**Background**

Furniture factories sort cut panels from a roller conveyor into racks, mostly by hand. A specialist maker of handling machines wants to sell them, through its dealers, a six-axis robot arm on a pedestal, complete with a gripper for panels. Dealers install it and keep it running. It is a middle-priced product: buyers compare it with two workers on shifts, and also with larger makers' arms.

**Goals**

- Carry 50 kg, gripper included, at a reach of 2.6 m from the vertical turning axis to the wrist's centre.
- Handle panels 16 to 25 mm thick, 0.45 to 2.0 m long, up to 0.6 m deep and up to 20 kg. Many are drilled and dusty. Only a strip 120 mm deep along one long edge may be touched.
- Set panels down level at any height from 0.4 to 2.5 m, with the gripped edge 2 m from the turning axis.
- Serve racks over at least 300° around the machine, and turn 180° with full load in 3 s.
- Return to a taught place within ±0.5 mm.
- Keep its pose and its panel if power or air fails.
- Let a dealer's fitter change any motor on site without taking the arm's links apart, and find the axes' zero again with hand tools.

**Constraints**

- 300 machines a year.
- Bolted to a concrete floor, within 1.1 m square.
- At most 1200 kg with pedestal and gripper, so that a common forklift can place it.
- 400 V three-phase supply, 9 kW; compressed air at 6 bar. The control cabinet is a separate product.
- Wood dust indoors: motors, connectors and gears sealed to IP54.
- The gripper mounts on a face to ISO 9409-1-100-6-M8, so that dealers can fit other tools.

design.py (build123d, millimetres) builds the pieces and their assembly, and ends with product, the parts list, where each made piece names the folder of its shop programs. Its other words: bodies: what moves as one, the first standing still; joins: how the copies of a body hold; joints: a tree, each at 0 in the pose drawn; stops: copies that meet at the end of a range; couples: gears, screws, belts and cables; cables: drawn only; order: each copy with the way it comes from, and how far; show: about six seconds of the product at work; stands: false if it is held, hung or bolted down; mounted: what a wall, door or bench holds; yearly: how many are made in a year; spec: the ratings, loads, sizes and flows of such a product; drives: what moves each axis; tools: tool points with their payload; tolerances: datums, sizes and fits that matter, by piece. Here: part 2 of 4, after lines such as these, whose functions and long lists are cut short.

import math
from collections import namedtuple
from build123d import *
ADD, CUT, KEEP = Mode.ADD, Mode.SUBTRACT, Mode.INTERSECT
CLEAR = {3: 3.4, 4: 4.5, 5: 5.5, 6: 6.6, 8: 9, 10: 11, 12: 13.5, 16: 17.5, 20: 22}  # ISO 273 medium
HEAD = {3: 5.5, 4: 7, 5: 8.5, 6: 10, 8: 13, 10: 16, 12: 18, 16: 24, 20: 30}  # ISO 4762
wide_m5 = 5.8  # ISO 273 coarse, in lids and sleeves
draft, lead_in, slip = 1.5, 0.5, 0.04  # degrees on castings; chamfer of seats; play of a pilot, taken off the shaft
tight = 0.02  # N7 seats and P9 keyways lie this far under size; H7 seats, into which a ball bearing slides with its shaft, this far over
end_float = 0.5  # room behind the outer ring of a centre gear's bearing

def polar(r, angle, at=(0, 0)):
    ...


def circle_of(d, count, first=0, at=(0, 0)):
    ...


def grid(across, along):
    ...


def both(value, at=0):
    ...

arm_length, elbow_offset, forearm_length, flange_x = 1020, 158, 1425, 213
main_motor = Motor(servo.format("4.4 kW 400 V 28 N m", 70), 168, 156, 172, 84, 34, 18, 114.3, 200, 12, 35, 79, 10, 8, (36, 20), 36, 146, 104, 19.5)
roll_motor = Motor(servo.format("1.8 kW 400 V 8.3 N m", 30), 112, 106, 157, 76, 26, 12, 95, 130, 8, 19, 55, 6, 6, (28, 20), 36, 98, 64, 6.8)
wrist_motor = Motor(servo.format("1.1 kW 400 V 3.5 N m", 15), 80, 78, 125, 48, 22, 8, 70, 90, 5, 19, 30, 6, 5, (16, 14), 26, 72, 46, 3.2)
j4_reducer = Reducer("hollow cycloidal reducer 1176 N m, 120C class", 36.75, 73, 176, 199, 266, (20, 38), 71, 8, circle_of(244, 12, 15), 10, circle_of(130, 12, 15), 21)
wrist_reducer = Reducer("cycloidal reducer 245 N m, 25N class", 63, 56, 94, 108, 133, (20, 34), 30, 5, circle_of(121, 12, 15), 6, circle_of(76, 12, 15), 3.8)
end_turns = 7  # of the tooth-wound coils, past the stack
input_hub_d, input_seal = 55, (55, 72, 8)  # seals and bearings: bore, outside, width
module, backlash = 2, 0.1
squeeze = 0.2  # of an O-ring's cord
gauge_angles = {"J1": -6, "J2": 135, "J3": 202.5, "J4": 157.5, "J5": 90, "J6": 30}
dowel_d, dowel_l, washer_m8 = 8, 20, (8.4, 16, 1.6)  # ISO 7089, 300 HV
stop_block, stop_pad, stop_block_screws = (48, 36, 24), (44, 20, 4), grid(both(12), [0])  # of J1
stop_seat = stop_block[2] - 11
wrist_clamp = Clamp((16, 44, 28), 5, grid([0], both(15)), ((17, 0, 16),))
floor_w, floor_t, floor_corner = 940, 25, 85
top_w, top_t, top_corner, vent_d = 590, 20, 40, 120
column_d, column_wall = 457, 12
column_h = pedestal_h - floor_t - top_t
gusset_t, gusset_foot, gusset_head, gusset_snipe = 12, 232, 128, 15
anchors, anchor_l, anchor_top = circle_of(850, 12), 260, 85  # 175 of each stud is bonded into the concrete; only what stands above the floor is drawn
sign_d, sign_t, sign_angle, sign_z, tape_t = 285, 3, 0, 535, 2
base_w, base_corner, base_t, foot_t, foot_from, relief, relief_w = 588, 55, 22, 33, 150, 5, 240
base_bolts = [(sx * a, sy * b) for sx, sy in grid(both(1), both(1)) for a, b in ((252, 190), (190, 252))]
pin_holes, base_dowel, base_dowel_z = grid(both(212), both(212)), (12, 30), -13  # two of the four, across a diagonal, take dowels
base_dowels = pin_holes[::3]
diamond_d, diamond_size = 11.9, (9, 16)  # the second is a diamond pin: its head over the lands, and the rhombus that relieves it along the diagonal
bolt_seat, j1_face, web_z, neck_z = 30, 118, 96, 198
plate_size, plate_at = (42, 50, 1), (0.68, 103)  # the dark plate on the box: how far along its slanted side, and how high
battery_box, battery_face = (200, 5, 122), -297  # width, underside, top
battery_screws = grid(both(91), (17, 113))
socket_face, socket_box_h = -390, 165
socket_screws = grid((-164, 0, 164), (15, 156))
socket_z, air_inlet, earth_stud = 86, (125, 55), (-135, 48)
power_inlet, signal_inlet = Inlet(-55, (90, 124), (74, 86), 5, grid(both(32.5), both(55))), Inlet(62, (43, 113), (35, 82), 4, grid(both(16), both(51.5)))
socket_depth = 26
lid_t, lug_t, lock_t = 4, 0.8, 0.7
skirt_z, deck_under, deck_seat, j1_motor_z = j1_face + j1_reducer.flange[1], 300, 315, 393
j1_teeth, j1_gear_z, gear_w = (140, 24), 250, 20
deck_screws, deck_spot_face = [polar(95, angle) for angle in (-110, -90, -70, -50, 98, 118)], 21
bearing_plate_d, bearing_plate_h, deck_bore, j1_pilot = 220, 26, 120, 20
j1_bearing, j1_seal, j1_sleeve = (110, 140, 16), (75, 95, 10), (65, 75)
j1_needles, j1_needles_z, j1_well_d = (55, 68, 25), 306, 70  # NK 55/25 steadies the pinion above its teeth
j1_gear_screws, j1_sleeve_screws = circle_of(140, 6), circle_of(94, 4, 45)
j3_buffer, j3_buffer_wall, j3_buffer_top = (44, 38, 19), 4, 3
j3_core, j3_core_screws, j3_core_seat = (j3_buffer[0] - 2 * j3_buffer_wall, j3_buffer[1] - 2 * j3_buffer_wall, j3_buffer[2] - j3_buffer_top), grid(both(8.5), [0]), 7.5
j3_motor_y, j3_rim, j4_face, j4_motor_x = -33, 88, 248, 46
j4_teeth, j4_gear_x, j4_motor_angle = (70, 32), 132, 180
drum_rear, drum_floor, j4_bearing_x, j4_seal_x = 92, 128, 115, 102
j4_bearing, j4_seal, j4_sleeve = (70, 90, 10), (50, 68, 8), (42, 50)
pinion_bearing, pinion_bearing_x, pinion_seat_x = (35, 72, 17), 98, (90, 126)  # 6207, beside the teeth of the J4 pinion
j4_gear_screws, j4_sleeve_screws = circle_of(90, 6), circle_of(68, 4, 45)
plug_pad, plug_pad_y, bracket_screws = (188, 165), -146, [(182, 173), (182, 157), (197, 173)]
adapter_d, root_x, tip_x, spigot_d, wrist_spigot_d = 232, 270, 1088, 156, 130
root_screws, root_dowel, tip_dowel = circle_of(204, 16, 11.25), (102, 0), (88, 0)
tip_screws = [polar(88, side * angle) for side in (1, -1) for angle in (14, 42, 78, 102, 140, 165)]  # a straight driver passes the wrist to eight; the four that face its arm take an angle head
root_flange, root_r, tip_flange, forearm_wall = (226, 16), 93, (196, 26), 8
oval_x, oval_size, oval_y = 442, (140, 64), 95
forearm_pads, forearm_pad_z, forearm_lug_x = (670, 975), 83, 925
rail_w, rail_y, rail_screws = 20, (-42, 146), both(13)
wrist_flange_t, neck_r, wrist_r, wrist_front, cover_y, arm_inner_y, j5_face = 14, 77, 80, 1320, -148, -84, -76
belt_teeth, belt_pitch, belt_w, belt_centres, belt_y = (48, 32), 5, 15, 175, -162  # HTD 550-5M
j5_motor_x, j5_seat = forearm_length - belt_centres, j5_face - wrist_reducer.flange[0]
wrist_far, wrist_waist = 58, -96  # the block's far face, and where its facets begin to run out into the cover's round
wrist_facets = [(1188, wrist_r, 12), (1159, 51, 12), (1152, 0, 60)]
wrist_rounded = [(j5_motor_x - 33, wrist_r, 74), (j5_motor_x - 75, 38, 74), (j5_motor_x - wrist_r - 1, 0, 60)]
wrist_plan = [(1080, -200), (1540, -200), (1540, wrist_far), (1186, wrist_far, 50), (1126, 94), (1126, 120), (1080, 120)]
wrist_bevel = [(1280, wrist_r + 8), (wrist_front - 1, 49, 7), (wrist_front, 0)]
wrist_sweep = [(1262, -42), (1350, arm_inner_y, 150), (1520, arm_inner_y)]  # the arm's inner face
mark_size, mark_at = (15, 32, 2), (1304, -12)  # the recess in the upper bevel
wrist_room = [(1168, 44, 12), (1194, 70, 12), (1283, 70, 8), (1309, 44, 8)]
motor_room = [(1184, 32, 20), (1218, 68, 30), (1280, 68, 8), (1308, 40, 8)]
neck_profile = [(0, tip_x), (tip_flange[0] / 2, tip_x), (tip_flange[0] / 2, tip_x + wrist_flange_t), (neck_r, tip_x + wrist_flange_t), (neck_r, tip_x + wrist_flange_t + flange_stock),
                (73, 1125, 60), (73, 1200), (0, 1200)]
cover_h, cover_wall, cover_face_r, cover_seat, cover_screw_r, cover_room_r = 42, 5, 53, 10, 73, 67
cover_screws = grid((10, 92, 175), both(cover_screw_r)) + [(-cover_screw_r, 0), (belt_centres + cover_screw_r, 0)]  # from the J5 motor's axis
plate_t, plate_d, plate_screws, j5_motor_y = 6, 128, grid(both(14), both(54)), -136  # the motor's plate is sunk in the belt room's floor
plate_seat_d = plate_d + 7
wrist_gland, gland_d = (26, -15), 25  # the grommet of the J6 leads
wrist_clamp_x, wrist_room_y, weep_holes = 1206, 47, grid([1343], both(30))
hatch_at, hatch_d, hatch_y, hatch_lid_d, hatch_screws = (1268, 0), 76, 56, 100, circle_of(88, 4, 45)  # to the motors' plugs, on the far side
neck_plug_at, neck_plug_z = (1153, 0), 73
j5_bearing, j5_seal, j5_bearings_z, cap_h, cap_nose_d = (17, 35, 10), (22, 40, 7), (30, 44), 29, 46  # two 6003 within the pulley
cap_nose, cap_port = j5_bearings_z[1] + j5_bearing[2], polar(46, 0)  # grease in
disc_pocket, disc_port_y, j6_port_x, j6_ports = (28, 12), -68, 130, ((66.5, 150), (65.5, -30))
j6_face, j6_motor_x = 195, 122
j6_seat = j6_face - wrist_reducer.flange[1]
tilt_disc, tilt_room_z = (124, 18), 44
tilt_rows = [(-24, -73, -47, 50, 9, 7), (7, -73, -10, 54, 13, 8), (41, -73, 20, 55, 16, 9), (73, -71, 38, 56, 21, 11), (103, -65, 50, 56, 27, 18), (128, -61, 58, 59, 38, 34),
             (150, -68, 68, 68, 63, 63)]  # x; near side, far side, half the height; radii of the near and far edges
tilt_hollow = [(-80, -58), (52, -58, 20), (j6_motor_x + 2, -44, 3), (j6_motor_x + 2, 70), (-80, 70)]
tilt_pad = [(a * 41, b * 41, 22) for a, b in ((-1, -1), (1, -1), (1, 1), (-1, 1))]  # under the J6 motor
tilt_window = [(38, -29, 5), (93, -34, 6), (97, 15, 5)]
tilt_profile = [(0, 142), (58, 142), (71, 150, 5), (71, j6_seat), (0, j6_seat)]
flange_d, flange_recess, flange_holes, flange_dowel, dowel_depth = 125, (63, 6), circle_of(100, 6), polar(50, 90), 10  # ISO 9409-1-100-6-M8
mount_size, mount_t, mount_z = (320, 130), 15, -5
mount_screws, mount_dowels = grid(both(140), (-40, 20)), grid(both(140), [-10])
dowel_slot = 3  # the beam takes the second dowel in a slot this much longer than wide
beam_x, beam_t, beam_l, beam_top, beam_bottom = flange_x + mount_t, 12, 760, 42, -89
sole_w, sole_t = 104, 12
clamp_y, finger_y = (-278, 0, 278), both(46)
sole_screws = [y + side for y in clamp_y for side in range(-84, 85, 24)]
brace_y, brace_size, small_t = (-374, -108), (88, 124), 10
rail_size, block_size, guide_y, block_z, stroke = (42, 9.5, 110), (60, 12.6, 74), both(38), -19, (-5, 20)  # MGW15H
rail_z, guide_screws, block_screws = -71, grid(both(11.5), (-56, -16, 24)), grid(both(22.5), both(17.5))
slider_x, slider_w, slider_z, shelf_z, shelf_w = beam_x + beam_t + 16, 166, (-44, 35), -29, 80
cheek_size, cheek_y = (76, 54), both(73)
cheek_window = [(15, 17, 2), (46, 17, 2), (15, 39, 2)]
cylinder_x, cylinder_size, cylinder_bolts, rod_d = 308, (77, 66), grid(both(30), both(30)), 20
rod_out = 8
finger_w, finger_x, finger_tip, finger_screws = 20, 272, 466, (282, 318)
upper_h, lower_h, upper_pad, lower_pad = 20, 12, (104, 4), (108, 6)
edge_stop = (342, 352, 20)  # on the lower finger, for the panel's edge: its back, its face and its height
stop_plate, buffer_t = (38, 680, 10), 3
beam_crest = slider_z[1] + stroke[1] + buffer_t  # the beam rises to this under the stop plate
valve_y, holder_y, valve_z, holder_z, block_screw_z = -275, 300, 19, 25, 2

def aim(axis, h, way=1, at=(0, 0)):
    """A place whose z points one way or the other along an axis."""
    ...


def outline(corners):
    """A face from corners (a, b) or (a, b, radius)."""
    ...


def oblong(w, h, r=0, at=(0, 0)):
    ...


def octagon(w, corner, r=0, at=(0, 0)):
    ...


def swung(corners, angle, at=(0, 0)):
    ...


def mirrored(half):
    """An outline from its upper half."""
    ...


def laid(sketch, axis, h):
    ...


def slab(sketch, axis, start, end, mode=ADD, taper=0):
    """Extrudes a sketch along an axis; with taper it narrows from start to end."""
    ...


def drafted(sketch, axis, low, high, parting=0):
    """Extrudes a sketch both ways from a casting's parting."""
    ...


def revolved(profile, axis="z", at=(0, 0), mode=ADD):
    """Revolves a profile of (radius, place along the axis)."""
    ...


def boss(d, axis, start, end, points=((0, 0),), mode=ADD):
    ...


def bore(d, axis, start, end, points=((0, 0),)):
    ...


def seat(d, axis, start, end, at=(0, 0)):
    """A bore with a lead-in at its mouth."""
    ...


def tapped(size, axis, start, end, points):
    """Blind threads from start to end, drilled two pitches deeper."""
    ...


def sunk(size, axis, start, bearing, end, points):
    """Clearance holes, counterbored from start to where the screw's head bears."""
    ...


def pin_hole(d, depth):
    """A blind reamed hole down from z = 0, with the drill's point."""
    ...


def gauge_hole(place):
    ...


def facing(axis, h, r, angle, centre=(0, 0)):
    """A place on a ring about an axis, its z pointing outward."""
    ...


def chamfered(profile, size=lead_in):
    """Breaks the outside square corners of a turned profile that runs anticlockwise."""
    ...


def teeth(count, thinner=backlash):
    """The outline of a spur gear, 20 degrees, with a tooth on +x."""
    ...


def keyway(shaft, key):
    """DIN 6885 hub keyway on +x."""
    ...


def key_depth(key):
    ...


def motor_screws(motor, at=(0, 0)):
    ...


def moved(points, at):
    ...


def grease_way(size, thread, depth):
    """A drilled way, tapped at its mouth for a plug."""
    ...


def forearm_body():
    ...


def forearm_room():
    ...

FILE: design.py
def make_forearm():
    with BuildPart() as forearm:
        add(forearm_body())
        add(forearm_room(), mode=CUT)
        seat(spigot_d, "x", root_x, root_x + 8)
        seat(wrist_spigot_d, "x", tip_x, tip_x - 8)
        bore(CLEAR[8], "x", root_x, root_x + root_flange[1], root_screws)
        tapped(8, "x", tip_x, tip_x - 18, tip_screws)
        bore(dowel_d, "x", root_x, root_x + root_flange[1], [root_dowel])
        add(aim("x", tip_x, 1, tip_dowel) * pin_hole(dowel_d, dowel_l / 2 + 1), mode=CUT)
        bore(5, "z", forearm_pad_z + 1, 60, grid(forearm_pads, rail_screws))
        bore(20, "y", oval_y + 1, 70, [(oval_x, 0)])  # M20 x 1.5 for the hose's bulkhead
    return forearm.part


def cover_outline(r, at=0):
    return oblong(belt_centres + 2 * r, 2 * r, r, (at + belt_centres / 2, 0))


def wrist_side(rear):
    """The wrist seen from the side: the corners of its rear, and the round about J5."""
    return mirrored([(forearm_length + wrist_r, wrist_r, wrist_r), *rear])


def wrist_body():
    with BuildPart() as body:
        loft([laid(wrist_side(rear), "y", y) for rear, y in ((wrist_rounded, cover_y), (wrist_facets, wrist_waist), (wrist_facets, 100))], ruled=True)
        revolved(neck_profile, "x")
        fillet(body.edges(Select.NEW), 16)
        with BuildPart(mode=KEEP):
            drafted(wrist_plan, "z", -110, 110)
        with BuildPart(mode=CUT):
            slab(wrist_sweep + [(1520, 70), (wrist_sweep[0][0], 70)], "z", -wrist_r - 5, wrist_r + 5)
            slab(mirrored([(j5_motor_x, wrist_r + 8), *wrist_bevel]), "y", cover_y, 80, CUT)
        fillet([e for e in body.edges().filter_by(Axis.Y) if abs(e.center().Z) > wrist_r - 0.1 and wrist_bevel[0][0] < e.center().X < wrist_front], 7)
        with BuildPart(mode=CUT):
            slab(oblong(*mark_size, mark_at), "z", 40, wrist_r + 5)
            slab(mirrored([(j5_motor_x, wrist_r + 6), *((x, z - 2) for x, z, *_ in wrist_bevel[:2])]), "y", cover_y, 80, CUT)
    return body.part


def wrist_rooms():
    with BuildPart() as rooms:
        slab(mirrored(wrist_room), "y", wrist_waist - 8, wrist_room_y)
        slab(mirrored(motor_room), "y", j5_motor_y + 14, wrist_waist)
        boss(plate_seat_d - 6, "y", cover_y - 5, j5_motor_y - 3, [(j5_motor_x, 0)])
        slab(oblong(92, 90, 8, (j5_motor_x, 0)), "y", cover_y - 5, j5_motor_y + 20)
        revolved([(0, tip_x - 5), (wrist_spigot_d / 2 - 3, tip_x - 5), (wrist_spigot_d / 2 - 3, 1150, 30), (44, 1180, 10), (44, 1205), (0, 1205)], "x")
        slab(oblong(90, 120, 10, (1345, 0)), "y", cover_y - 5, j5_seat - 3)
        revolved([(0, cover_y - 5), (64, cover_y - 5), (64, j5_seat - 3, 3), (50, j5_seat - 3), (50, arm_inner_y + 5), (0, arm_inner_y + 5)], "y", (forearm_length, 0))
    return rooms.part


wrist_gauge = facing("y", arm_inner_y - 6, wrist_r, gauge_angles["J5"], (forearm_length, 0))


def make_wrist_body():
    with BuildPart() as wrist:
        add(wrist_body())
        add(wrist_rooms(), mode=CUT)
        centre = (forearm_length, 0)
        seat(wrist_spigot_d, "x", tip_x, tip_x + 8)
        bore(CLEAR[8], "x", tip_x, tip_x + wrist_flange_t, tip_screws)
        bore(dowel_d, "x", tip_x, tip_x + wrist_flange_t, [tip_dowel])
        bore(wrist_reducer.flange_d + 2, "y", cover_y, j5_seat, [centre])
        seat(wrist_reducer.body_d, "y", j5_seat, arm_inner_y + 3, centre)
        bore(5, "y", j5_seat, arm_inner_y + 3, moved(wrist_reducer.case_holes, centre))
        tapped(5, "y", cover_y, cover_y + 12, moved(cover_screws, (j5_motor_x, 0)))
        bore(plate_seat_d, "y", cover_y, j5_motor_y, [(j5_motor_x, 0)])
        bore(5, "y", j5_motor_y, j5_motor_y + 14, moved(plate_screws, (j5_motor_x, 0)))
        bore(gland_d, "x", wrist_front + 2, wrist_front - 20, [wrist_gland])
        bore(CLEAR[5], "y", j5_seat - 4, arm_inner_y + 12, weep_holes)
        sunk(5, "y", 70, wrist_room_y + 8, wrist_room_y, moved(wrist_clamp.screws, (wrist_clamp_x, 0)))
        bore(hatch_lid_d + 2, "y", 70, hatch_y, [hatch_at])
        bore(hatch_d, "y", hatch_y, wrist_room_y, [hatch_at])
        bore(4, "y", hatch_y, wrist_room_y, moved(hatch_screws, hatch_at))
        bore(8, "z", wrist_r, 50, [neck_plug_at])
        gauge_hole(wrist_gauge)
    return wrist.part


def cover_body():
    """Its rim lies on y = 0, round the J5 motor's axis."""
    with BuildPart() as body:
        slab(cover_outline(wrist_r), "y", 0, -cover_h, taper=3)
        chamfer(body.faces().sort_by(Axis.Y)[0].edges(), wrist_r - cover_face_r - 2)
        fillet([e for e in body.edges() if e.center().Y < -1 and abs((e @ 0).Y - (e @ 1).Y) < 0.1], 8)
    return body.part


def cover_room():
    with BuildPart() as room:
        slab(cover_outline(cover_room_r), "y", 1, cover_wall - cover_h, taper=3)
        chamfer(room.faces().sort_by(Axis.Y)[0].edges(), 13)
        fillet([e for e in room.edges() if e.center().Y < -1 and abs((e @ 0).Y - (e @ 1).Y) < 0.1], 5)
    return room.part


def make_wrist_cover():
    with BuildPart() as cover:
        add(cover_body())
        add(cover_room(), mode=CUT)
        sunk(5, "y", -cover_h, -cover_seat, 0, cover_screws)
    return cover.part


tilt_ports = [facing("x", j6_port_x, r, angle) for r, angle in j6_ports] + [facing("y", disc_port_y, tilt_disc[0] / 2 - 1, -90)]  # J6 in and out, J5 out
tilt_gauges = [facing("y", j5_face + 6, tilt_disc[0] / 2 - 0.4, gauge_angles["J5"]), facing("x", j6_seat - 6, 71, gauge_angles["J6"])]


def tilt_section(near, far, half, near_r, far_r):
    lean = half * math.tan(math.radians(2 * draft))
    return mirrored([(near, 0), (near + lean, half, near_r), (far - lean, half, far_r), (far, 0)])


def tilt_body():
    with BuildPart() as body:
        loft([laid(tilt_section(*sizes), "x", x) for x, *sizes in tilt_rows])
        d, t = tilt_disc
        revolved([(0, j5_face - 3), (d / 2, j5_face - 3), (d / 2 - 1, j5_face + t, 6), (0, j5_face + t)], "y")
        revolved(tilt_profile, "x")
        for side in (1, -1):
            slab(tilt_window, "z", side * (tilt_room_z + 16), side * (tilt_room_z - 1), CUT, taper=6)
    return body.part


def tilt_room():
    with BuildPart() as room:
        slab(tilt_hollow, "z", -tilt_room_z, tilt_room_z)
        slab(tilt_pad, "x", j6_motor_x, j6_motor_x + 5, CUT)
        revolved([(0, j6_motor_x - 5), (32, j6_motor_x - 5), (32, 140), (50, 140), (50, j6_seat + 5), (0, j6_seat + 5)], "x")
    return room.part


def make_tilt_housing():
    with BuildPart() as tilt:
        add(tilt_body())
        add(tilt_room(), mode=CUT)
        seat(wrist_reducer.carrier_d, "y", j5_face - 3, j5_face)
        bore(CLEAR[6], "y", j5_face, j5_face + tilt_disc[1], wrist_reducer.carrier_holes)
        seat(wrist_reducer.body_d, "x", j6_seat, j6_face - wrist_reducer.length - 2)
        bore(wrist_motor.spigot, "x", j6_motor_x - 1, j6_seat)
        tapped(5, "x", j6_seat, j6_seat - 12.5, wrist_reducer.case_holes)
        tapped(5, "x", j6_motor_x, j6_motor_x + 10, motor_screws(wrist_motor))
        bore(disc_pocket[0], "y", j5_face, j5_face + disc_pocket[1])
        add([place * grease_way(6, 8, depth) for place, depth in zip(tilt_ports, (33.5, 32.5, 50))], mode=CUT)
        for place in tilt_gauges:
            gauge_hole(place)
    return tilt.part


# ---- Pedestal ----
def make_floor_plate():
    with BuildPart() as plate:
        slab(octagon(floor_w, floor_corner), "z", 0, floor_t)
        bore(24, "z", 0, floor_t, anchors)
    return plate.part


def make_top_plate():
    with BuildPart() as plate:
        slab(octagon(top_w, top_corner), "z", 0, top_t)
        bore(vent_d, "z", 0, top_t)
        bore(20, "z", 0, top_t, base_bolts)
        add([Pos(*at, top_t) * pin_hole(base_dowel[0], 1 - base_dowel_z) for at in base_dowels], mode=CUT)
    return plate.part


def make_column():
    with BuildPart() as column:
        boss(column_d, "z", 0, column_h)
        bore(column_d - 2 * column_wall, "z", 0, column_h)
    return column.part


def make_gusset():
    with BuildPart() as gusset:
        s = gusset_snipe
        slab([(s, 0), (gusset_foot, 0), (gusset_head, column_h), (s, column_h), (0, column_h - s), (0, s)], "z", 0, gusset_t)
    return gusset.part


def make_sign():
    with BuildPart() as sign:
        boss(sign_d, "z", 0, sign_t)
    return sign.part


def make_sign_tape():
    with BuildPart() as tape:
        slab(oblong(25, 0.8 * sign_d), "x", column_d / 2 - 1, column_d / 2 + tape_t)
        bore(column_d, "z", -sign_d, sign_d)
    return tape.part


# ---- Lids and brackets ----
board_size, board_posts, board_plug, board_z = (130, 68), grid(both(60), both(29)), (-47, 0), 66
board_cells, holder_pegs = grid([-14], both(14)), [(2.75, 5.995), (49.23, -5.995)]  # Keystone 2460 holders for AA cells
post_d, post_h = 4.2, 10


def make_battery_lid():
    with BuildPart() as lid:
        width, low, high = battery_box
        slab(oblong(width, high - low - 4, 3, (0, (low + high) / 2)), "z", 0, lid_t)
        bore(wide_m5, "z", 0, lid_t, battery_screws)
        bore(post_d, "z", 0, lid_t, moved(board_posts, (0, board_z)))
    return lid.part


def make_battery_board():
    with BuildPart() as board:
        slab(oblong(*board_size, 2), "z", 0, 1.6)
        bore(3.2, "z", 0, 1.6, board_posts)
        bore(2.64, "z", 0, 1.6, [peg for cell in board_cells for peg in moved(holder_pegs, cell)])
    return board.part


def make_socket_plate():
    with BuildPart() as plate:
        slab(oblong(344, socket_box_h - 9, 3, (0, (socket_box_h + relief) / 2)), "z", 0, lid_t)
        bore(wide_m5, "z", 0, lid_t, socket_screws)
        for inlet in (power_inlet, signal_inlet):
            slab(oblong(*inlet.window, 2, (inlet.y, socket_z)), "z", 0, lid_t, CUT)
            bore(inlet.screw, "z", 0, lid_t, moved(inlet.screws, (inlet.y, socket_z)))
        bore(12.5, "z", 0, lid_t, [air_inlet])
        bore(6, "z", 0, lid_t, [earth_stud])
    return plate.part


def make_hatch_lid():
    with BuildPart() as lid:
        boss(hatch_lid_d, "z", 0, hatch_t)
        bore(CLEAR[4], "z", 0, hatch_t, hatch_screws)
    return lid.part


def make_stop_block():
    with BuildPart() as block:
        slab(oblong(*stop_block[:2]), "z", 0, stop_block[2])
        sunk(10, "z", stop_block[2], stop_seat, 0, stop_block_screws)
    return block.part


def make_stop_core():
    with BuildPart() as core:
        slab(oblong(*j3_core[:2]), "z", 0, j3_core[2])
        sunk(8, "z", j3_core[2], j3_core_seat, 0, j3_core_screws)
    return core.part


def make_stop_cap():
    with BuildPart() as cap:
        slab(oblong(*j3_buffer[:2], 3), "z", 0, j3_buffer[2], taper=1)
        fillet(cap.faces().sort_by(Axis.Z)[-1].edges(), 1.5)
        slab(oblong(*j3_core[:2]), "z", 0, j3_core[2], CUT)
    return cap.part


hatch_t, bracket_t, bracket_x = 3, 3, (168, 204)  # the bracket's leg stands at the first, and its foot ends at the second
bracket_z, bracket_reach = (116, 188), -246
bracket_outline = [(-164, 149, 4), (-180, bracket_z[0], 8), (-214, bracket_z[0], 8), (bracket_reach, 160, 8), (bracket_reach, bracket_z[1], 4)]
Coupler = namedtuple("Coupler", "at d length thread nut")
power_coupler = Coupler((-198, 136), 30, 52, 25, 30)
signal_couplers = [Coupler(at, 19, 32, 16, 20) for at in ((-230, 173), (-198, 173))]  # encoder and brake, keyed so that neither takes the other's plug
coupler_tail = 18


def make_plug_bracket():
    """It stands as on the elbow."""
    with BuildPart() as bracket:
        t, (leg, toe), (low, high), waist = bracket_t, bracket_x, bracket_z, bracket_outline[0][1]
        slab([(toe, plug_pad_y), (leg, plug_pad_y, 2 * t), (leg, bracket_reach), (leg + t, bracket_reach), (leg + t, plug_pad_y - t, t), (toe, plug_pad_y - t)], "z", low, high)
        slab([(plug_pad_y + 1, waist), *bracket_outline, (plug_pad_y + 1, high)], "x", leg, toe, KEEP)
        bore(CLEAR[5], "y", plug_pad_y, plug_pad_y - t, bracket_screws)
        for coupler in (power_coupler, *signal_couplers):
            bore(coupler.thread + 0.5, "x", leg, leg + t, [coupler.at])
    return bracket.part


def make_motor_plate():
    """Its slots let the J5 motor slide, to tension the belt."""
    with BuildPart() as plate:
        boss(plate_d, "z", 0, plate_t)
        bore(wrist_motor.spigot, "z", 0, plate_t)
        bore(5, "z", 0, plate_t, motor_screws(wrist_motor))
        for at in plate_screws:
            slab(oblong(CLEAR[5] + 4, CLEAR[5], CLEAR[5] / 2, at), "z", 0, plate_t, CUT)
    return plate.part


hose_seat_y = rail_y[1] - 16


def rail_section():
    with BuildSketch() as section:
        RectangleRounded(rail_w, rail_w, 1.5)
        Circle(2.1, mode=CUT)
        for angle in (0, 90, 180, 270):
            add(outline(swung([(11, -3.1), (11, 3.1), (8.2, 3.1), (8.2, 5.5), (6.6, 5.5), (4, 2.9), (4, -2.9), (6.6, -5.5), (8.2, -5.5), (8.2, -3.1)], angle)), mode=CUT)
    return section.sketch.face()


def make_hose_rail():
    """A length of 20 x 20 slotted profile."""
    with BuildPart() as rail:
        slab(rail_section(), "y", *rail_y)
        bore(CLEAR[5], "z", -rail_w / 2, rail_w / 2, [(0, y) for y in (*rail_screws, hose_seat_y)])
    return rail.part


def gear_profile(count, bore_d, bearing, hub_h):
    journal = bearing[0] / 2 + 0.01  # m5
    tip = module * (count + 2) / 2
    return chamfered([(bore_d / 2, 0), (tip, 0), (tip, gear_w), (journal + 3.5, gear_w), (journal + 3.5, gear_w + hub_h - bearing[2]), (journal, gear_w + hub_h - bearing[2]),
                      (journal, gear_w + hub_h), (bore_d / 2, gear_w + hub_h)])


j1_gear_bore, j4_gear_bore, gear_seat = 92, 60, 13
j1_gear_profile = gear_profile(j1_teeth[0], j1_gear_bore, j1_bearing, deck_under - bearing_plate_h + j1_bearing[2] - j1_gear_z - gear_w)
j4_gear_profile = gear_profile(j4_teeth[0], j4_gear_bore, j4_bearing, j4_gear_x - j4_bearing_x)
j1_gear_windows, window_d = circle_of(210, 8, 22.5), 44


def centre_gear(profile, count, size, screws):
    with BuildPart() as gear:
        revolved(profile)
        with BuildPart(mode=CUT):
            boss(module * (count + 4), "z", 0, gear_w)
            slab(teeth(count), "z", 0, gear_w, CUT)
        sunk(size, "z", gear_w, gear_seat, 0, screws)
    return gear.part


def make_j1_gear():
    with BuildPart() as gear:
        add(centre_gear(j1_gear_profile, j1_teeth[0], 6, j1_gear_screws))
        bore(window_d, "z", 0, gear_w, j1_gear_windows)
    return gear.part


def make_j4_gear():
    return centre_gear(j4_gear_profile, j4_teeth[0], 5, j4_gear_screws)


pinion_w, hub_gap, key_l = gear_w + 4, 9, 28
j1_pinion_end, j4_pinion_end = j1_motor_z - j1_gear_z + 2, j4_gear_x + gear_w + 2 - j4_motor_x


def pinion_profile(motor, count, end, steps):
    """z is counted from the motor's flange; steps are the diameters before the teeth, and where each ends; the shaft's end bears on the floor of the bore."""
    tip, hole = module * (count + 2) / 2, CLEAR[motor.tip_screw] / 2
    floor = [(hole, motor.shaft_l), (motor.shaft / 2, motor.shaft_l)]
    hub = [(d / 2, z) for (d, stop), start in zip(steps, [hub_gap] + [z for _, z in steps]) for z in (start, stop)]
    return chamfered([(motor.shaft / 2, hub_gap), *hub, (tip, end - pinion_w), (tip, end), (hole, end), *floor])[:-3] + floor


j1_hub_end, j4_journal = j1_motor_z - j1_needles_z + 3, (pinion_bearing_x - j4_motor_x, pinion_bearing_x + pinion_bearing[2] - j4_motor_x)
j1_pinion_profile = pinion_profile(main_motor, j1_teeth[1], j1_pinion_end, [(input_hub_d, j1_hub_end), (42, j1_pinion_end - pinion_w)])
j4_pinion_profile = pinion_profile(roll_motor, j4_teeth[1], j4_pinion_end, [(33, j4_journal[0]), (pinion_bearing[0] + tight, j4_journal[1]), (43, j4_pinion_end - pinion_w)])


def pinion(motor, profile, count, end):
    with BuildPart() as gear:
        revolved(profile)
        with BuildPart(mode=CUT):
            boss(module * (count + 4), "z", end - pinion_w, end)
            slab(teeth(count), "z", end - pinion_w, end, CUT)
        slab(keyway(motor.shaft, motor.key), "z", hub_gap, hub_gap + key_l, CUT)
    return gear.part


def make_j1_pinion():
    return pinion(main_motor, j1_pinion_profile, j1_teeth[1], j1_pinion_end)


def make_j4_pinion():
    return pinion(roll_motor, j4_pinion_profile, j4_teeth[1], j4_pinion_end)


plate_top = bearing_plate_h + 14
j1_seat_r, plate_pilot_r = (j1_bearing[1] + tight) / 2, (deck_bore - 3 * slip) / 2
bearing_plate_profile = chamfered([(j1_seat_r, 0), (bearing_plate_d / 2, 0), (bearing_plate_d / 2, bearing_plate_h), (plate_pilot_r, bearing_plate_h), (plate_pilot_r, plate_top),
                                   (40, plate_top), (40, plate_top - 4), (j1_seal[1] / 2, plate_top - 4), (j1_seal[1] / 2, j1_bearing[2] + 2), (j1_bearing[1] / 2 - 4, j1_bearing[2] + 2),
                                   (j1_bearing[1] / 2 - 4, j1_bearing[2] + end_float), (j1_seat_r, j1_bearing[2] + end_float)])


def make_bearing_plate():
    with BuildPart() as plate:
        revolved(bearing_plate_profile)
        bore(10, "z", 0, bearing_plate_h, deck_screws)
    return plate.part


def sleeve_profile(sleeve, flange_d, length):
    """Its end is a cone of 15 degrees, which opens the seal's lip (DIN 3760)."""
    inside, outside = sleeve[0] / 2, (sleeve[1] - slip) / 2
    return chamfered([(inside, -sleeve_flange_t), (flange_d / 2, -sleeve_flange_t), (flange_d / 2, 0), (outside, 0), (outside, length - sleeve_cone[1]), (outside - sleeve_cone[0], length), (inside, length)])


sleeve_flange_t, adapter_spigot, sleeve_cone = 8, 6, (2, 7.5)
j1_sleeve_profile = sleeve_profile(j1_sleeve, 108, deck_seat + 3 - web_z)
j4_sleeve_profile = sleeve_profile(j4_sleeve, 80, root_x + adapter_spigot - drum_rear)


def cable_sleeve(profile, screws):
    with BuildPart() as sleeve:
        revolved(profile)
        bore(wide_m5, "z", -sleeve_flange_t, 0, screws)
    return sleeve.part


def make_j1_sleeve():
    return cable_sleeve(j1_sleeve_profile, j1_sleeve_screws)


def make_j4_sleeve():
    return cable_sleeve(j4_sleeve_profile, j4_sleeve_screws)


adapter_t, adapter_seat, collar = root_x - j4_face, 14, 3
adapter_profile = chamfered([(j4_sleeve[1] / 2, 0), (j4_reducer.carrier_d / 2, 0), (j4_reducer.carrier_d / 2, -collar), (adapter_d / 2, -collar), (adapter_d / 2, adapter_t),
                             ((spigot_d - slip) / 2, adapter_t), ((spigot_d - slip) / 2, adapter_t + adapter_spigot), (j4_sleeve[1] / 2, adapter_t + adapter_spigot)])


adapter_gauge = facing("z", adapter_t / 2, adapter_d / 2, gauge_angles["J4"])


def make_forearm_adapter():
    with BuildPart() as adapter:
        revolved(adapter_profile)
        top = adapter_t + adapter_spigot
        sunk(j4_reducer.carrier_screw, "z", top, adapter_seat, 0, j4_reducer.carrier_holes)
        bore(8, "z", -collar, adapter_t, root_screws)
        bore(dowel_d, "z", -collar, adapter_t, [root_dowel])
        gauge_hole(adapter_gauge)
        tapped(5, "z", top, top - 10, j4_sleeve_screws)
    return adapter.part


def ring_profile(d, wall, length, play):
    return chamfered([(d / 2 - wall, 0), ((d - play) / 2, 0), ((d - play) / 2, length), (d / 2 - wall, length)])


wrist_ring_profile, tool_ring_profile = ring_profile(wrist_spigot_d, 5, 15.6, 3 * slip), ring_profile(flange_recess[0], 5, flange_recess[1] + mount_t - 0.2, slip)


def centring_ring(profile):
    with BuildPart() as ring:
        revolved(profile)
    return ring.part


def make_wrist_ring():
    return centring_ring(wrist_ring_profile)


def make_tool_ring():
    return centring_ring(tool_ring_profile)


case_tail = wrist_reducer.length - wrist_reducer.flange[1]
cap_floor, cap_seat_r, cap_rib = case_tail + 0.5, (j5_bearing[1] + tight) / 2, (j5_bearings_z[0] + j5_bearing[2], j5_bearings_z[1])
seal_end = cap_floor + j5_seal[2]
cap_profile = chamfered([(wrist_reducer.body_d / 2, 0), (wrist_reducer.flange_d / 2, 0), (wrist_reducer.flange_d / 2, cap_h), (cap_nose_d / 2, cap_h), (cap_nose_d / 2, cap_nose), (cap_seat_r, cap_nose),
                         (cap_seat_r, cap_rib[1]), (cap_seat_r - 2, cap_rib[1]), (cap_seat_r - 2, cap_rib[0]), (cap_seat_r, cap_rib[0]), (cap_seat_r, seal_end), (j5_seal[1] / 2, seal_end),
                         (j5_seal[1] / 2, cap_floor), (wrist_reducer.body_d / 2, cap_floor)])


def make_input_cap():
    """Closes the J5 reducer's grease with a lip seal, and carries its input shaft on two bearings, one each side of a rib."""
    with BuildPart() as cap:
        revolved(cap_profile)
        bore(CLEAR[5], "z", 0, cap_h, wrist_reducer.case_holes)
        bore(6, "z", cap_floor, cap_h, [cap_port])
    return cap.part


pulley_rim, pulley_w, groove_d, groove_depth, thrust_t = 1.5, 15, 3.2, 2.1, 1.5
small_pulley_y, large_pulley_y = belt_y + belt_w / 2 + 0.5, belt_y - belt_w / 2 - 0.5
large_pulley_z = j5_face - wrist_reducer.flange[1] - large_pulley_y  # from the face that the cap bears on
Pulley = namedtuple("Pulley", "count hub_d hub_h shaft key floor above")
large_wheel = Pulley(belt_teeth[0], 50, 5, j5_bearing[0], 5, large_pulley_z - cap_nose - thrust_t, cap_nose_d + 4)
small_wheel = Pulley(belt_teeth[1], 34, 7, wrist_motor.shaft, wrist_motor.key, small_pulley_y - j5_motor_y + wrist_motor.shaft_l, CLEAR[wrist_motor.tip_screw])
keyway_relief = (25, 3)


def pulley_r(count):
    return count * belt_pitch / (2 * math.pi) - 0.57  # HTD 5M: the tips lie 0.57 under the pitch line


def pulley_profile(wheel):
    r, hole, above, back = pulley_r(wheel.count), wheel.shaft / 2, wheel.above / 2, -pulley_rim - wheel.hub_h
    step = [(above, wheel.floor), (hole + lead_in, wheel.floor), (hole, wheel.floor - lead_in)] if above > hole else [(above, wheel.floor), (hole, wheel.floor)]
    return [(hole + lead_in, back), (wheel.hub_d / 2, back), (wheel.hub_d / 2, -pulley_rim), (r + 3.5, -pulley_rim), (r + 3.5, 0), (r, 0), (r, pulley_w),
            (above + lead_in, pulley_w), (above, pulley_w - lead_in), *step, (hole, back + lead_in)]


def pulley(wheel):
    with BuildPart() as body:
        revolved(pulley_profile(wheel))
        floor = pulley_r(wheel.count) - groove_depth
        grooves = [swung(oblong(6, groove_d, groove_d / 2, (floor + 3, 0)), 360 * k / wheel.count) for k in range(wheel.count)]
        extrude([laid(groove, "z", 0) for groove in grooves], pulley_w, dir=(0, 0, 1), mode=CUT)
        slab(keyway(wheel.shaft, wheel.key), "z", -pulley_rim - wheel.hub_h, wheel.floor, CUT)
    return body.part


def make_large_pulley():
    return pulley(large_wheel)


def make_small_pulley():
    with BuildPart() as body:
        add(pulley(small_wheel))
        bore(keyway_relief[0], "z", small_wheel.floor, small_wheel.floor - keyway_relief[1])
    return body.part


flange_t, flange_seat = flange_x - j6_face, 9
flange_profile = chamfered([(0, 0), (wrist_reducer.carrier_d / 2, 0), (wrist_reducer.carrier_d / 2, -collar), (flange_d / 2, -collar), (flange_d / 2, flange_t), (flange_recess[0] / 2, flange_t),
                            (flange_recess[0] / 2, flange_t - flange_recess[1]), (0, flange_t - flange_recess[1])])


flange_gauge = facing("z", flange_t / 2, flange_d / 2, gauge_angles["J6"])


def make_tool_flange():
    with BuildPart() as flange:
        revolved(flange_profile)
        sunk(6, "z", flange_t, flange_seat, 0, wrist_reducer.carrier_holes)
        bore(8, "z", -collar, flange_t, flange_holes)
        bore(8, "z", flange_t, flange_t - dowel_depth - 0.5, [flange_dowel])
        bore(4.5, "z", -collar, flange_t, [flange_dowel])
        gauge_hole(flange_gauge)
    return flange.part


# ---- Tool: plates lie as they stand in it ----
beam_mid, beam_front, sole_under = beam_x + beam_t / 2, beam_x + beam_t, beam_bottom - sole_t
guide_places = [y + side for y in clamp_y for side in guide_y]
finger_places = [y + side for y in clamp_y for side in finger_y]
brace_back, brace_under, stop_screws = (-73, 0), (beam_front + 16, beam_front + 56), [y + side for y in clamp_y for side in both(20)]
rail_holes = [at for y in guide_places for at in moved(guide_screws, (y, 0))]
slider_holes = [at for y in guide_y for at in moved(block_screws, (y, block_z))]
valve_screws, holder_screws = [(valve_y + y, block_screw_z) for y in both(28)], [(holder_y + y, block_screw_z) for y in both(14)]
slider_front, shelf_top = slider_x + beam_t, shelf_z + small_t
shelf_screws, cheek_back, cheek_under = (0, *cheek_y), (-8, 22), slider_x + beam_t + 34
slider_seat = 5.5  # under the heads of the guide blocks' screws


def make_mount_plate():
    with BuildPart() as plate:
        slab(oblong(*mount_size, 4, (0, mount_z)), "z", 0, mount_t)
        bore(flange_recess[0], "z", 0, mount_t)
        sunk(8, "z", mount_t, 6, 0, flange_holes)
        bore(8, "z", 0, mount_t, [flange_dowel])
        bore(8, "z", 0, mount_t, mount_screws)
        bore(dowel_d, "z", 0, mount_t, mount_dowels)
    return plate.part


def make_beam():
    with BuildPart() as beam:
        half = [(beam_l / 2, beam_bottom), (beam_l / 2, beam_top), (stop_plate[1] / 2, beam_top, 4), (stop_plate[1] / 2, beam_crest)]
        slab(half + [(-y, *rest) for y, *rest in half[::-1]], "z", 0, beam_t)
        bore(CLEAR[8], "z", 0, beam_t, mount_screws)
        bore(dowel_d, "z", 0, beam_t, mount_dowels[:1])
        slab(oblong(dowel_d + dowel_slot, dowel_d, dowel_d / 2, mount_dowels[1]), "z", 0, beam_t, CUT)
        bore(4, "z", 0, beam_t, rail_holes + valve_screws + holder_screws)
        sunk(5, "z", 0, 6, beam_t, grid(brace_y, brace_back))
        tapped(6, "y", beam_bottom, beam_bottom + 15, [(y, beam_t / 2) for y in sole_screws])
        tapped(5, "y", beam_crest, beam_crest - 12, grid(stop_screws, [beam_t / 2]))
    return beam.part

def make_sole():
    with BuildPart() as sole:
        slab(oblong(sole_w, beam_l, at=(beam_x + sole_w / 2, 0)), "z", 0, sole_t)
        bore(CLEAR[6], "z", 0, sole_t, grid([beam_mid], sole_screws) + grid(finger_screws, finger_places))
        bore(CLEAR[5], "z", 0, sole_t, grid(brace_under, brace_y))
        bore(CLEAR[10], "z", 0, sole_t, grid([cylinder_x], clamp_y))
    return sole.part


def make_brace():
    with BuildPart() as brace:
        w, h = brace_size
        slab([(0, 0), (w, 0), (w, 6), (10, h), (0, h)], "z", 0, small_t)
        slab([(16, 16, 3), (w - 22, 16, 3), (16, h - 32, 3)], "z", 0, small_t, CUT)
        tapped(5, "x", 0, 11.5, [(z - beam_bottom, small_t / 2) for z in brace_back])
        tapped(5, "y", 0, 10, [(x - beam_front, small_t / 2) for x in brace_under])
    return brace.part


def make_slider():
    with BuildPart() as slider:
        slab(oblong(slider_w, slider_z[1] - slider_z[0], at=(0, sum(slider_z) / 2)), "z", 0, beam_t)
        sunk(4, "z", beam_t, slider_seat, 0, slider_holes)
        bore(CLEAR[5], "z", 0, beam_t, grid(shelf_screws, [shelf_z + small_t / 2]) + grid(cheek_y, cheek_back))
    return slider.part


def make_shelf():
    with BuildPart() as shelf:
        slab(oblong(shelf_w, slider_w, at=(slider_front + shelf_w / 2, 0)), "z", 0, small_t)
        bore(rod_d + 4, "z", 0, small_t, [(cylinder_x, 0)])
        bore(6, "z", 0, small_t, moved(cylinder_bolts, (cylinder_x, 0)))
        bore(CLEAR[6], "z", 0, small_t, grid(finger_screws, finger_y))
        bore(CLEAR[5], "z", 0, small_t, grid([cheek_under], cheek_y))
        tapped(5, "x", slider_front, slider_front + 10, grid(shelf_screws, [small_t / 2]))
    return shelf.part


def make_cheek():
    with BuildPart() as cheek:
        w, h = cheek_size
        slab([(0, 0), (w, 0), (w, 4), (6, h), (0, h)], "z", 0, small_t)
        slab(cheek_window, "z", 0, small_t, CUT)
        tapped(5, "x", 0, 10, [(z - shelf_top, small_t / 2) for z in cheek_back])
        tapped(5, "y", 0, 12, [(cheek_under - slider_front, small_t / 2)])
    return cheek.part


def make_upper_finger():
    with BuildPart() as finger:
        slab([(finger_x, 0), (finger_tip, 0), (finger_tip, 7), (finger_tip - 32, upper_h, 20), (finger_x, upper_h)], "z", 0, finger_w)
        tapped(6, "y", upper_h, upper_h - 12, grid(finger_screws, [finger_w / 2]))
    return finger.part


def make_lower_finger():
    with BuildPart() as finger:
        back, face, rise = edge_stop
        slab([(finger_x, 0), (finger_tip - 30, 0, 20), (finger_tip, lower_h - 5), (finger_tip, lower_h), (face, lower_h, 4), (face, lower_h + rise, 2), (back, lower_h + rise, 2),
              (back, lower_h, 4), (finger_x, lower_h)], "z", 0, finger_w)
        bore(6, "y", 0, lower_h, grid(finger_screws, [finger_w / 2]))
    return finger.part


def pad(length, width, thickness):
    with BuildPart() as rubber:
        slab(oblong(length, width, 2), "z", 0, thickness)
    return rubber.part


def make_upper_pad():
    return pad(upper_pad[0], finger_w, upper_pad[1])


def make_lower_pad():
    return pad(lower_pad[0], finger_w, lower_pad[1])


def make_buffer():
    return pad(10, 100, buffer_t)


def make_stop_pad():
    return pad(*stop_pad)


rod_end, spacer_wall = stroke[0] - rod_out, 4  # from the cylinder's foot
spacer_l = shelf_top + rod_end - beam_bottom


def make_rod_spacer():
    return make_ring(rod_d - 2 * spacer_wall, rod_d, spacer_l)


def make_stop_plate():
    with BuildPart() as plate:
        w, length, t = stop_plate
        slab(oblong(w, length, 2, (beam_x + w / 2, 0)), "z", 0, t)
        bore(CLEAR[5], "z", 0, t, grid([beam_mid], stop_screws))
    return plate.part


# ---- Bought parts ----
def make_screw(size, length):
    """ISO 4762."""
    with BuildPart() as screw:
        r = HEAD[size] / 2
        revolved([(0, -length), (size / 2, -length), (size / 2, 0), (r, 0), (r, 0.9 * size), (r - 0.1 * size, size), (0, size)])
        slab(circle_of(0.92 * size, 6), "z", size, 0.45 * size, CUT)
    return screw.part


def make_button_screw(length):
    """ISO 7380, M5."""
    with BuildPart() as screw:
        revolved([(0, -length), (2.5, -length), (2.5, 0), (4.75, 0), (4.75, 0.5), (3.6, 2.75, 3), (0, 2.75)])
        slab(circle_of(3.5, 6), "z", 2.75, 1, CUT)
    return screw.part


def make_set_screw(size, length):
    with BuildPart() as screw:
        boss(size, "z", -length, 0)
        slab(circle_of(0.58 * size, 6), "z", 0, -0.4 * length, CUT)
    return screw.part


def make_stud(size, length):
    with BuildPart() as stud:
        revolved([(0, -length), (size / 2 - 0.6, -length), (size / 2, 0.6 - length), (size / 2, 0), (0, 0)])
    return stud.part


def make_nut(size, flats, height):
    with BuildPart() as nut:
        slab(circle_of(flats / math.cos(math.radians(30)), 6), "z", 0, height)
        bore(size, "z", 0, height)
    return nut.part


def make_ring(inside, outside, width):
    """A washer, a pin, or one ring of a bearing."""
    with BuildPart() as ring:
        revolved([(inside / 2, 0), (outside / 2, 0), (outside / 2, width), (inside / 2, width)])
    return ring.part


def make_diamond_pin():
    """Its shank is pressed in below z = 0; the head's two lands lie on Y."""
    with BuildPart() as pin:
        (d, length), (along, across) = base_dowel, diamond_size
        boss(diamond_d, "z", 0, base_dowel_z + length)
        slab([(along / 2, 0), (0, across / 2), (-along / 2, 0), (0, -across / 2)], "z", 0, length, KEEP)
        boss(d + tight, "z", base_dowel_z, 0)  # p6
    return pin.part


def make_race(bearing, outer):
    """One ring of a deep-groove ball bearing. The row of balls, which ties the two together, is drawn as a torus on the inner one"""
    inside, outside, width = bearing
    height = (outside - inside) / 2
    with BuildPart() as race:
        add(make_ring(outside - 0.7 * height, outside, width) if outer else make_ring(inside, inside + 0.7 * height, width))
        with Locations((0, 0, width / 2)):
            Torus((inside + height) / 2, 0.28 * height + tight * outer, mode=CUT if outer else ADD)
    return race.part


def make_lip_seal(inside, outside, width):
    """Drawn free: its lip lies inside the shaft's size, and its rim outside the bore's."""
    with BuildPart() as seal:
        a, b = inside / 2 - 0.3, outside / 2 + 0.15
        revolved([(a + 1, 0), (b, 0), (b, width), (b - 1.5, width), (b - 1.5, 2), (a + 2, 2), (a + 2, width - 1), (a, width - 1), (a, width - 3)])
    return seal.part


def make_o_ring(inside, cord):
    with BuildPart() as ring:
        Torus((inside + cord) / 2, cord / 2)
    return ring.part


def make_standoff():
    """Blind, so that the lid stays shut; its foot is drawn as clinched."""
    with BuildPart() as post:
        boss(post_d + 0.04, "z", 0, post_h)
        bore(3, "z", post_h, post_h - 6)
    return post.part


def motor_rooms(motor):
    """The bore for the stator, and where stator, brake and encoder end."""
    return motor.stator_d, -motor.flange - 4, 10 - round(0.87 * motor.length), -motor.length + 10, -motor.length - motor.cap + 5


def motor_plugs(motor):
    """The sockets of the power lead and the encoder lead, their z pointing outward."""
    if motor is wrist_motor:
        return [aim("z", -motor.length - 4, -1, (31, y)) for y in both(11)]
    return [aim("x", motor.body / 2 + 8, 1, (0, 28 - motor.length)), aim("x", motor.cap_d / 2 + 4, 1, (0, -motor.length - motor.cap / 2))]


def make_motor_plug(d, length):
    """A round plug with its coupling nut."""
    with BuildPart() as plug:
        r, (nut, grip) = d / 2, (round(share * length) for share in (0.18, 0.54))
        revolved([(0, 0), (r - 2, 0), (r - 2, nut), (r, nut + 1), (r, grip), (r - 2, grip + 1), (r - 2, 0.75 * length), (r - 4, length), (0, length)])
    return plug.part


def make_angled_plug(nut_d, rise, d, length):
    """A plug whose barrel leaves along +x, square to its socket."""
    with BuildPart() as plug:
        boss(nut_d, "z", 0, rise - d / 2 - 1)
        boss(d - 2, "z", 0, rise + d / 2 - 3)
        r = d / 2
        revolved([(0, -r), (r, -r, 3), (r, 0.7 * length), (r - 1.5, 0.7 * length + 1), (r - 1.5, length - 5), (r - 3, length), (0, length)], "x", (0, rise))
    return plug.part


brake_socket = aim("y", -main_motor.body / 2 - 4, -1, (0, 28 - main_motor.length))


def motor_bearing(motor):
    return (motor.shaft + 1, round(1.8 * motor.shaft), 8)


def make_motor_housing(motor):
    room_d, front, _, back, tail = motor_rooms(motor)
    corner = motor.body - (motor.circle - HEAD[motor.screw] - 3) / math.sqrt(2)
    with BuildPart() as housing:
        slab(octagon(motor.frame, 0.07 * motor.frame, 3), "z", -motor.flange, 0)
        slab(octagon(motor.body, corner, 4), "z", -motor.flange, -motor.length)
        chamfer(housing.faces().sort_by(Axis.Z)[0].edges(), 2)
        for z in (-motor.flange - 14, -0.72 * motor.length):  # seams of the end shields
            with BuildPart(mode=CUT):
                slab(oblong(2 * motor.body, 2 * motor.body), "z", z - 0.6, z + 0.6)
                slab(octagon(motor.body - 1.6, corner - 0.5, 4), "z", z - 1, z + 1, CUT)
        end = -motor.length - motor.cap
        revolved([(0, end), (motor.cap_d / 2 - 2, end, 3), (motor.cap_d / 2, -motor.length), (0, -motor.length)])
        boss(motor.spigot - slip, "z", 0, 3)
        for d, place in zip(motor.plugs, motor_plugs(motor)):
            x, y, z = place.position
            if motor is wrist_motor:
                boss(d - 2, "z", -motor.length + 2, z, [(x, y)])
            else:
                slab(oblong(d + 8, d + 8, 3, (0, z)), "x", x - 16, x)
        if motor is main_motor:
            x, y, z = brake_socket.position
            slab(oblong(22, 22, 3, (x, z)), "y", y + 6, y)
        bore(CLEAR[motor.screw], "z", -motor.flange, 0, motor_screws(motor))
        bore(room_d, "z", front, back)
        bore(0.8 * motor.cap_d, "z", -motor.length - 1, tail)
        bore(motor.shaft + 3, "z", 3, -motor.length - 1)
        for z in (front, back - 8):
            bore(motor_bearing(motor)[1], "z", z, z + 8)
    return housing.part


def make_stator(motor):
    room_d, front, end, _, _ = motor_rooms(motor)
    with BuildPart() as stator:
        r, gap = room_d / 2, motor.rotor_d / 2 + 0.5
        revolved([(gap + 2, end + 1), (r - 3, end + 1), (r - 3, end + end_turns), (r, end + end_turns), (r, front - end_turns), (r - 3, front - end_turns), (r - 3, front - 1), (gap + 2, front - 1),
                  (gap + 2, front - end_turns), (gap, front - end_turns), (gap, end + end_turns), (gap + 2, end + end_turns)])
    return stator.part


def make_rotor(motor):
    _, front, end, _, tail = motor_rooms(motor)
    with BuildPart() as rotor:
        boss(motor.shaft - slip / 2, "z", 0, motor.shaft_l)
        boss(motor.shaft + 1 - slip, "z", -motor.length, 0)
        boss(8, "z", tail + 3, -motor.length)
        boss(motor.rotor_d, "z", end + end_turns, front - end_turns)
        key_end = min(hub_gap + key_l - 2, motor.shaft_l - 1)
        slab(oblong(motor.key - slip, key_end - hub_gap - 1, motor.key / 2 - 0.1, (0, (key_end + hub_gap + 1) / 2)), "x", 0, motor.shaft / 2 + key_depth(motor.key) - 0.3)
        bore(motor.tip_screw, "z", motor.shaft_l, motor.shaft_l - 2.5 * motor.tip_screw)
    return rotor.part


def make_brake(motor):
    room_d, _, end, back, _ = motor_rooms(motor)
    with BuildPart() as brake:
        revolved([(motor.shaft / 2 + 1, back), (0.44 * room_d, back), (0.44 * room_d, end - 10), (0.38 * room_d, end - 10), (0.38 * room_d, end - 6), (0.44 * room_d, end - 6),
                  (0.44 * room_d, end - 2), (motor.shaft / 2 + 1, end - 2)])
    return brake.part


def make_encoder(motor):
    with BuildPart() as encoder:
        top, tail = -motor.length - 1, motor_rooms(motor)[4]
        revolved([(4.1, top), (4.1, tail + 4), (0.36 * motor.cap_d, tail + 4), (0.36 * motor.cap_d, tail + 6), (0.33 * motor.cap_d, tail + 6), (0.33 * motor.cap_d, top)])
    return encoder.part


def reducer_rooms(reducer):
    """The main bearings' depth and width, where the first and the second begin, and the seal's depth."""
    depth, width = round(0.04 * reducer.carrier_d), round(0.13 * reducer.length)
    return depth, width, round(0.24 * reducer.length), round(0.84 * reducer.length) - width, round((reducer.body_d - reducer.carrier_d) / 4, 1)


def o_rings(reducer):
    """Bore and cord of the rings in the case's flange and in the carrier's face."""
    cord = 1.5 if reducer is wrist_reducer else 2
    return (reducer.body_d + 1, cord), (reducer.bore + 10, cord)


def ring_groove(ring, face, way):
    inside, cord = ring
    revolved([(inside / 2, face), (inside / 2 + 1.35 * cord, face), (inside / 2 + 1.35 * cord, face + way * (1 - squeeze) * cord), (inside / 2, face + way * (1 - squeeze) * cord)], mode=CUT)


def make_case(reducer):
    depth, width, first, second, lip = reducer_rooms(reducer)
    (low, high), r, body, end = reducer.flange, reducer.carrier_d / 2, (reducer.body_d - slip) / 2, reducer.length
    with BuildPart() as case:
        revolved([(r + lip, 6), (body, 6), (body, low), (reducer.flange_d / 2, low), (reducer.flange_d / 2, high), (body, high), (body, end - 1), (body - 1, end), (r + 0.5, end),
                  (r + 0.5, second), (r - depth + 1, second), (r - depth + 1, first + width), (r + 0.5, first + width), (r + 0.5, 12), (r + lip, 12)])
        bore(CLEAR[reducer.case_screw], "z", low, high, reducer.case_holes)
        ring_groove(o_rings(reducer)[0], high, -1)
    return case.part


def make_carrier(reducer):
    depth, width, first, second, _ = reducer_rooms(reducer)
    r, end = (reducer.carrier_d - slip) / 2, reducer.length - 1
    with BuildPart() as carrier:
        revolved([(reducer.bore / 2, 0), (r - lead_in, 0), (r, lead_in), (r, first - 0.05), (r - depth, first - 0.05), (r - depth, second + width + 0.05), (r, second + width + 0.05),
                  (r, end), (reducer.bore / 2, end)])
        bore(1.7 * r, "z", end, end - 0.1 * end)
        planet_d = 0.8 * r - reducer.bore / 2
        boss(planet_d, "z", 0.9 * end, end - 1, circle_of(reducer.bore + planet_d + 0.4, 3))
        bore(reducer.carrier_screw, "z", 0, carrier_thread(reducer), reducer.carrier_holes)
        ring_groove(o_rings(reducer)[1], 0, 1)
    return carrier.part


def carrier_thread(reducer):
    return max(1.8 * reducer.carrier_screw, 0.24 * reducer.length + 4)


def make_main_bearing(reducer):
    depth, width, *_ = reducer_rooms(reducer)
    return make_ring(reducer.carrier_d - 2 * depth + slip, reducer.carrier_d + 1, width)


def make_output_seal(reducer):
    """Its lip is drawn free, a sixth of its height into the carrier."""
    r, height = reducer.carrier_d / 2, reducer_rooms(reducer)[4]
    with BuildPart() as seal:
        revolved([(r + 0.3, 0), (r + height, 0), (r + height, 6), (r + 0.3, 6), (r - height / 6, 3.5), (r - height / 6, 2.5)])
    return seal.part


def make_input_sleeve(reducer, face, gear_bore, sleeve, size, screws):
    """The hollow input gear of a reducer; the centre gear is screwed to it at face."""
    with BuildPart() as gear:
        r, flange = reducer.bore / 2 - 0.05, screws[0][0] + 8
        revolved([(sleeve[1] / 2 + 2, 30), (r, 30), (r, face - 12), (flange, face - 12), (flange, face), ((gear_bore - slip) / 2, face), ((gear_bore - slip) / 2, face + 5), (sleeve[1] / 2 + 2, face + 5)])
        bore(size, "z", face - 12, face, screws)
    return gear.part


def make_input_gear(motor, hub_d, end):
    """The sun gear that comes with a reducer, bored for the motor; z is counted from the motor's flange."""
    with BuildPart() as gear:
        shoulder_z = min(motor.shaft_l + 8, end - 2)
        stem = min(hub_d, 30) / 2 - 1
        revolved([(motor.shaft / 2, hub_gap), (hub_d / 2 - 1, hub_gap), (hub_d / 2, hub_gap + 1), (hub_d / 2, shoulder_z), (stem, shoulder_z), (stem, end), (CLEAR[motor.tip_screw] / 2, end),
                  (CLEAR[motor.tip_screw] / 2, motor.shaft_l), (motor.shaft / 2, motor.shaft_l)])
        slab(keyway(motor.shaft, motor.key), "z", hub_gap, min(hub_gap + key_l, motor.shaft_l), CUT)
    return gear.part


def make_input_shaft():
    """The J5 reducer's sun gear, on a shaft with a ground land for the seal; z is counted from the face that the cap bears on."""
    with BuildPart() as shaft:
        r, land, gear, start = j5_bearing[0] / 2, j5_seal[0] / 2, (wrist_reducer.bore - 1) / 2, j5_bearings_z[0]
        journal, plain = r + tight / 4, r - slip / 4  # k5, and under the pulley
        revolved([(0, case_tail - 10), (gear, case_tail - 10), (gear, case_tail - 1), (land, case_tail - 1), (land, start - 3), (land - 1, start), (journal, start), (journal, cap_nose),
                  (plain, cap_nose), (plain, j5_shaft_end), (0, j5_shaft_end)])
        slab(oblong(5 - tight, key_length + 2, at=(0, j5_key_z + 1)), "x", r - 3, 2 * r, CUT)
        bore(5, "z", j5_shaft_end, j5_shaft_end - 14)
    return shaft.part


def make_key():
    """DIN 6885 B."""
    with BuildPart() as key:
        slab(oblong(5, key_length), "x", 0, 5)
    return key.part


j5_hub_end, key_length, end_washer = large_pulley_z + pulley_rim + large_wheel.hub_h, 10, (5.3, 25, 1.5)
j5_shaft_end = j5_hub_end - 0.5
j5_key_z = j5_shaft_end - key_length / 2


def make_belt():
    large, small = (pulley_r(count) for count in belt_teeth)
    lean = 90 + math.degrees(math.asin((large - small) / belt_centres))

    def loop(t):
        a, b = [polar(small + t, angle) for angle in (lean, 180, -lean)], [polar(large + t, angle, (belt_centres, 0)) for angle in (-lean, 0, lean)]
        return Face(Wire([Edge.make_three_point_arc(*a), Edge.make_line(a[2], b[0]), Edge.make_three_point_arc(*b), Edge.make_line(b[2], a[0])]))

    with BuildPart() as belt:
        slab(loop(1.8), "y", -belt_w / 2, belt_w / 2)
        slab(loop(0.02), "y", -belt_w / 2, belt_w / 2, CUT)
    return belt.part


def make_bumper(d, height, size, length):
    """A rubber buffer on a stud."""
    with BuildPart() as bumper:
        revolved([(0, -length), (size / 2, -length), (size / 2, 0), (d / 2, 0), (d / 2, height, 3), (0, height)])
    return bumper.part


def make_socket(inlet):
    with BuildPart() as socket:
        (w, h), (window_w, window_h) = inlet.flange, inlet.window
        slab(oblong(w, h, 4), "z", 0, 5)
        slab(oblong(w, window_h + 8, 5), "z", 5, 29)
        slab(oblong(window_w - 1, window_h - 1, 2), "z", -socket_depth, 0)
        slab(oblong(window_w - 1, window_h - 2, 2), "z", 14, 29, CUT)
        boss(inlet.screw - 1, "z", 14, 26, grid(both(window_w / 4), range(-30, 31, 15)))  # ten of its pins
        bore(CLEAR[inlet.screw], "z", 0, 5, inlet.screws)
    return socket.part


def make_bush(d):
    """Pushed into a sleeve's end, its rounded lip keeps the harness off the steel."""
    with BuildPart() as bush:
        r = d / 2
        revolved([(r - 2.5, -12, 1), (r - 0.5, -12), (r + 0.02, -10), (r + 0.02, 0), (r + 3, 0), (r + 3, 5, 1.5), (r - 2.5, 5, 3.5)])
    return bush.part


def make_label_plate():
    with BuildPart() as plate:
        slab(oblong(*plate_size[:2], 3), "z", 0, plate_size[2])
    return plate.part
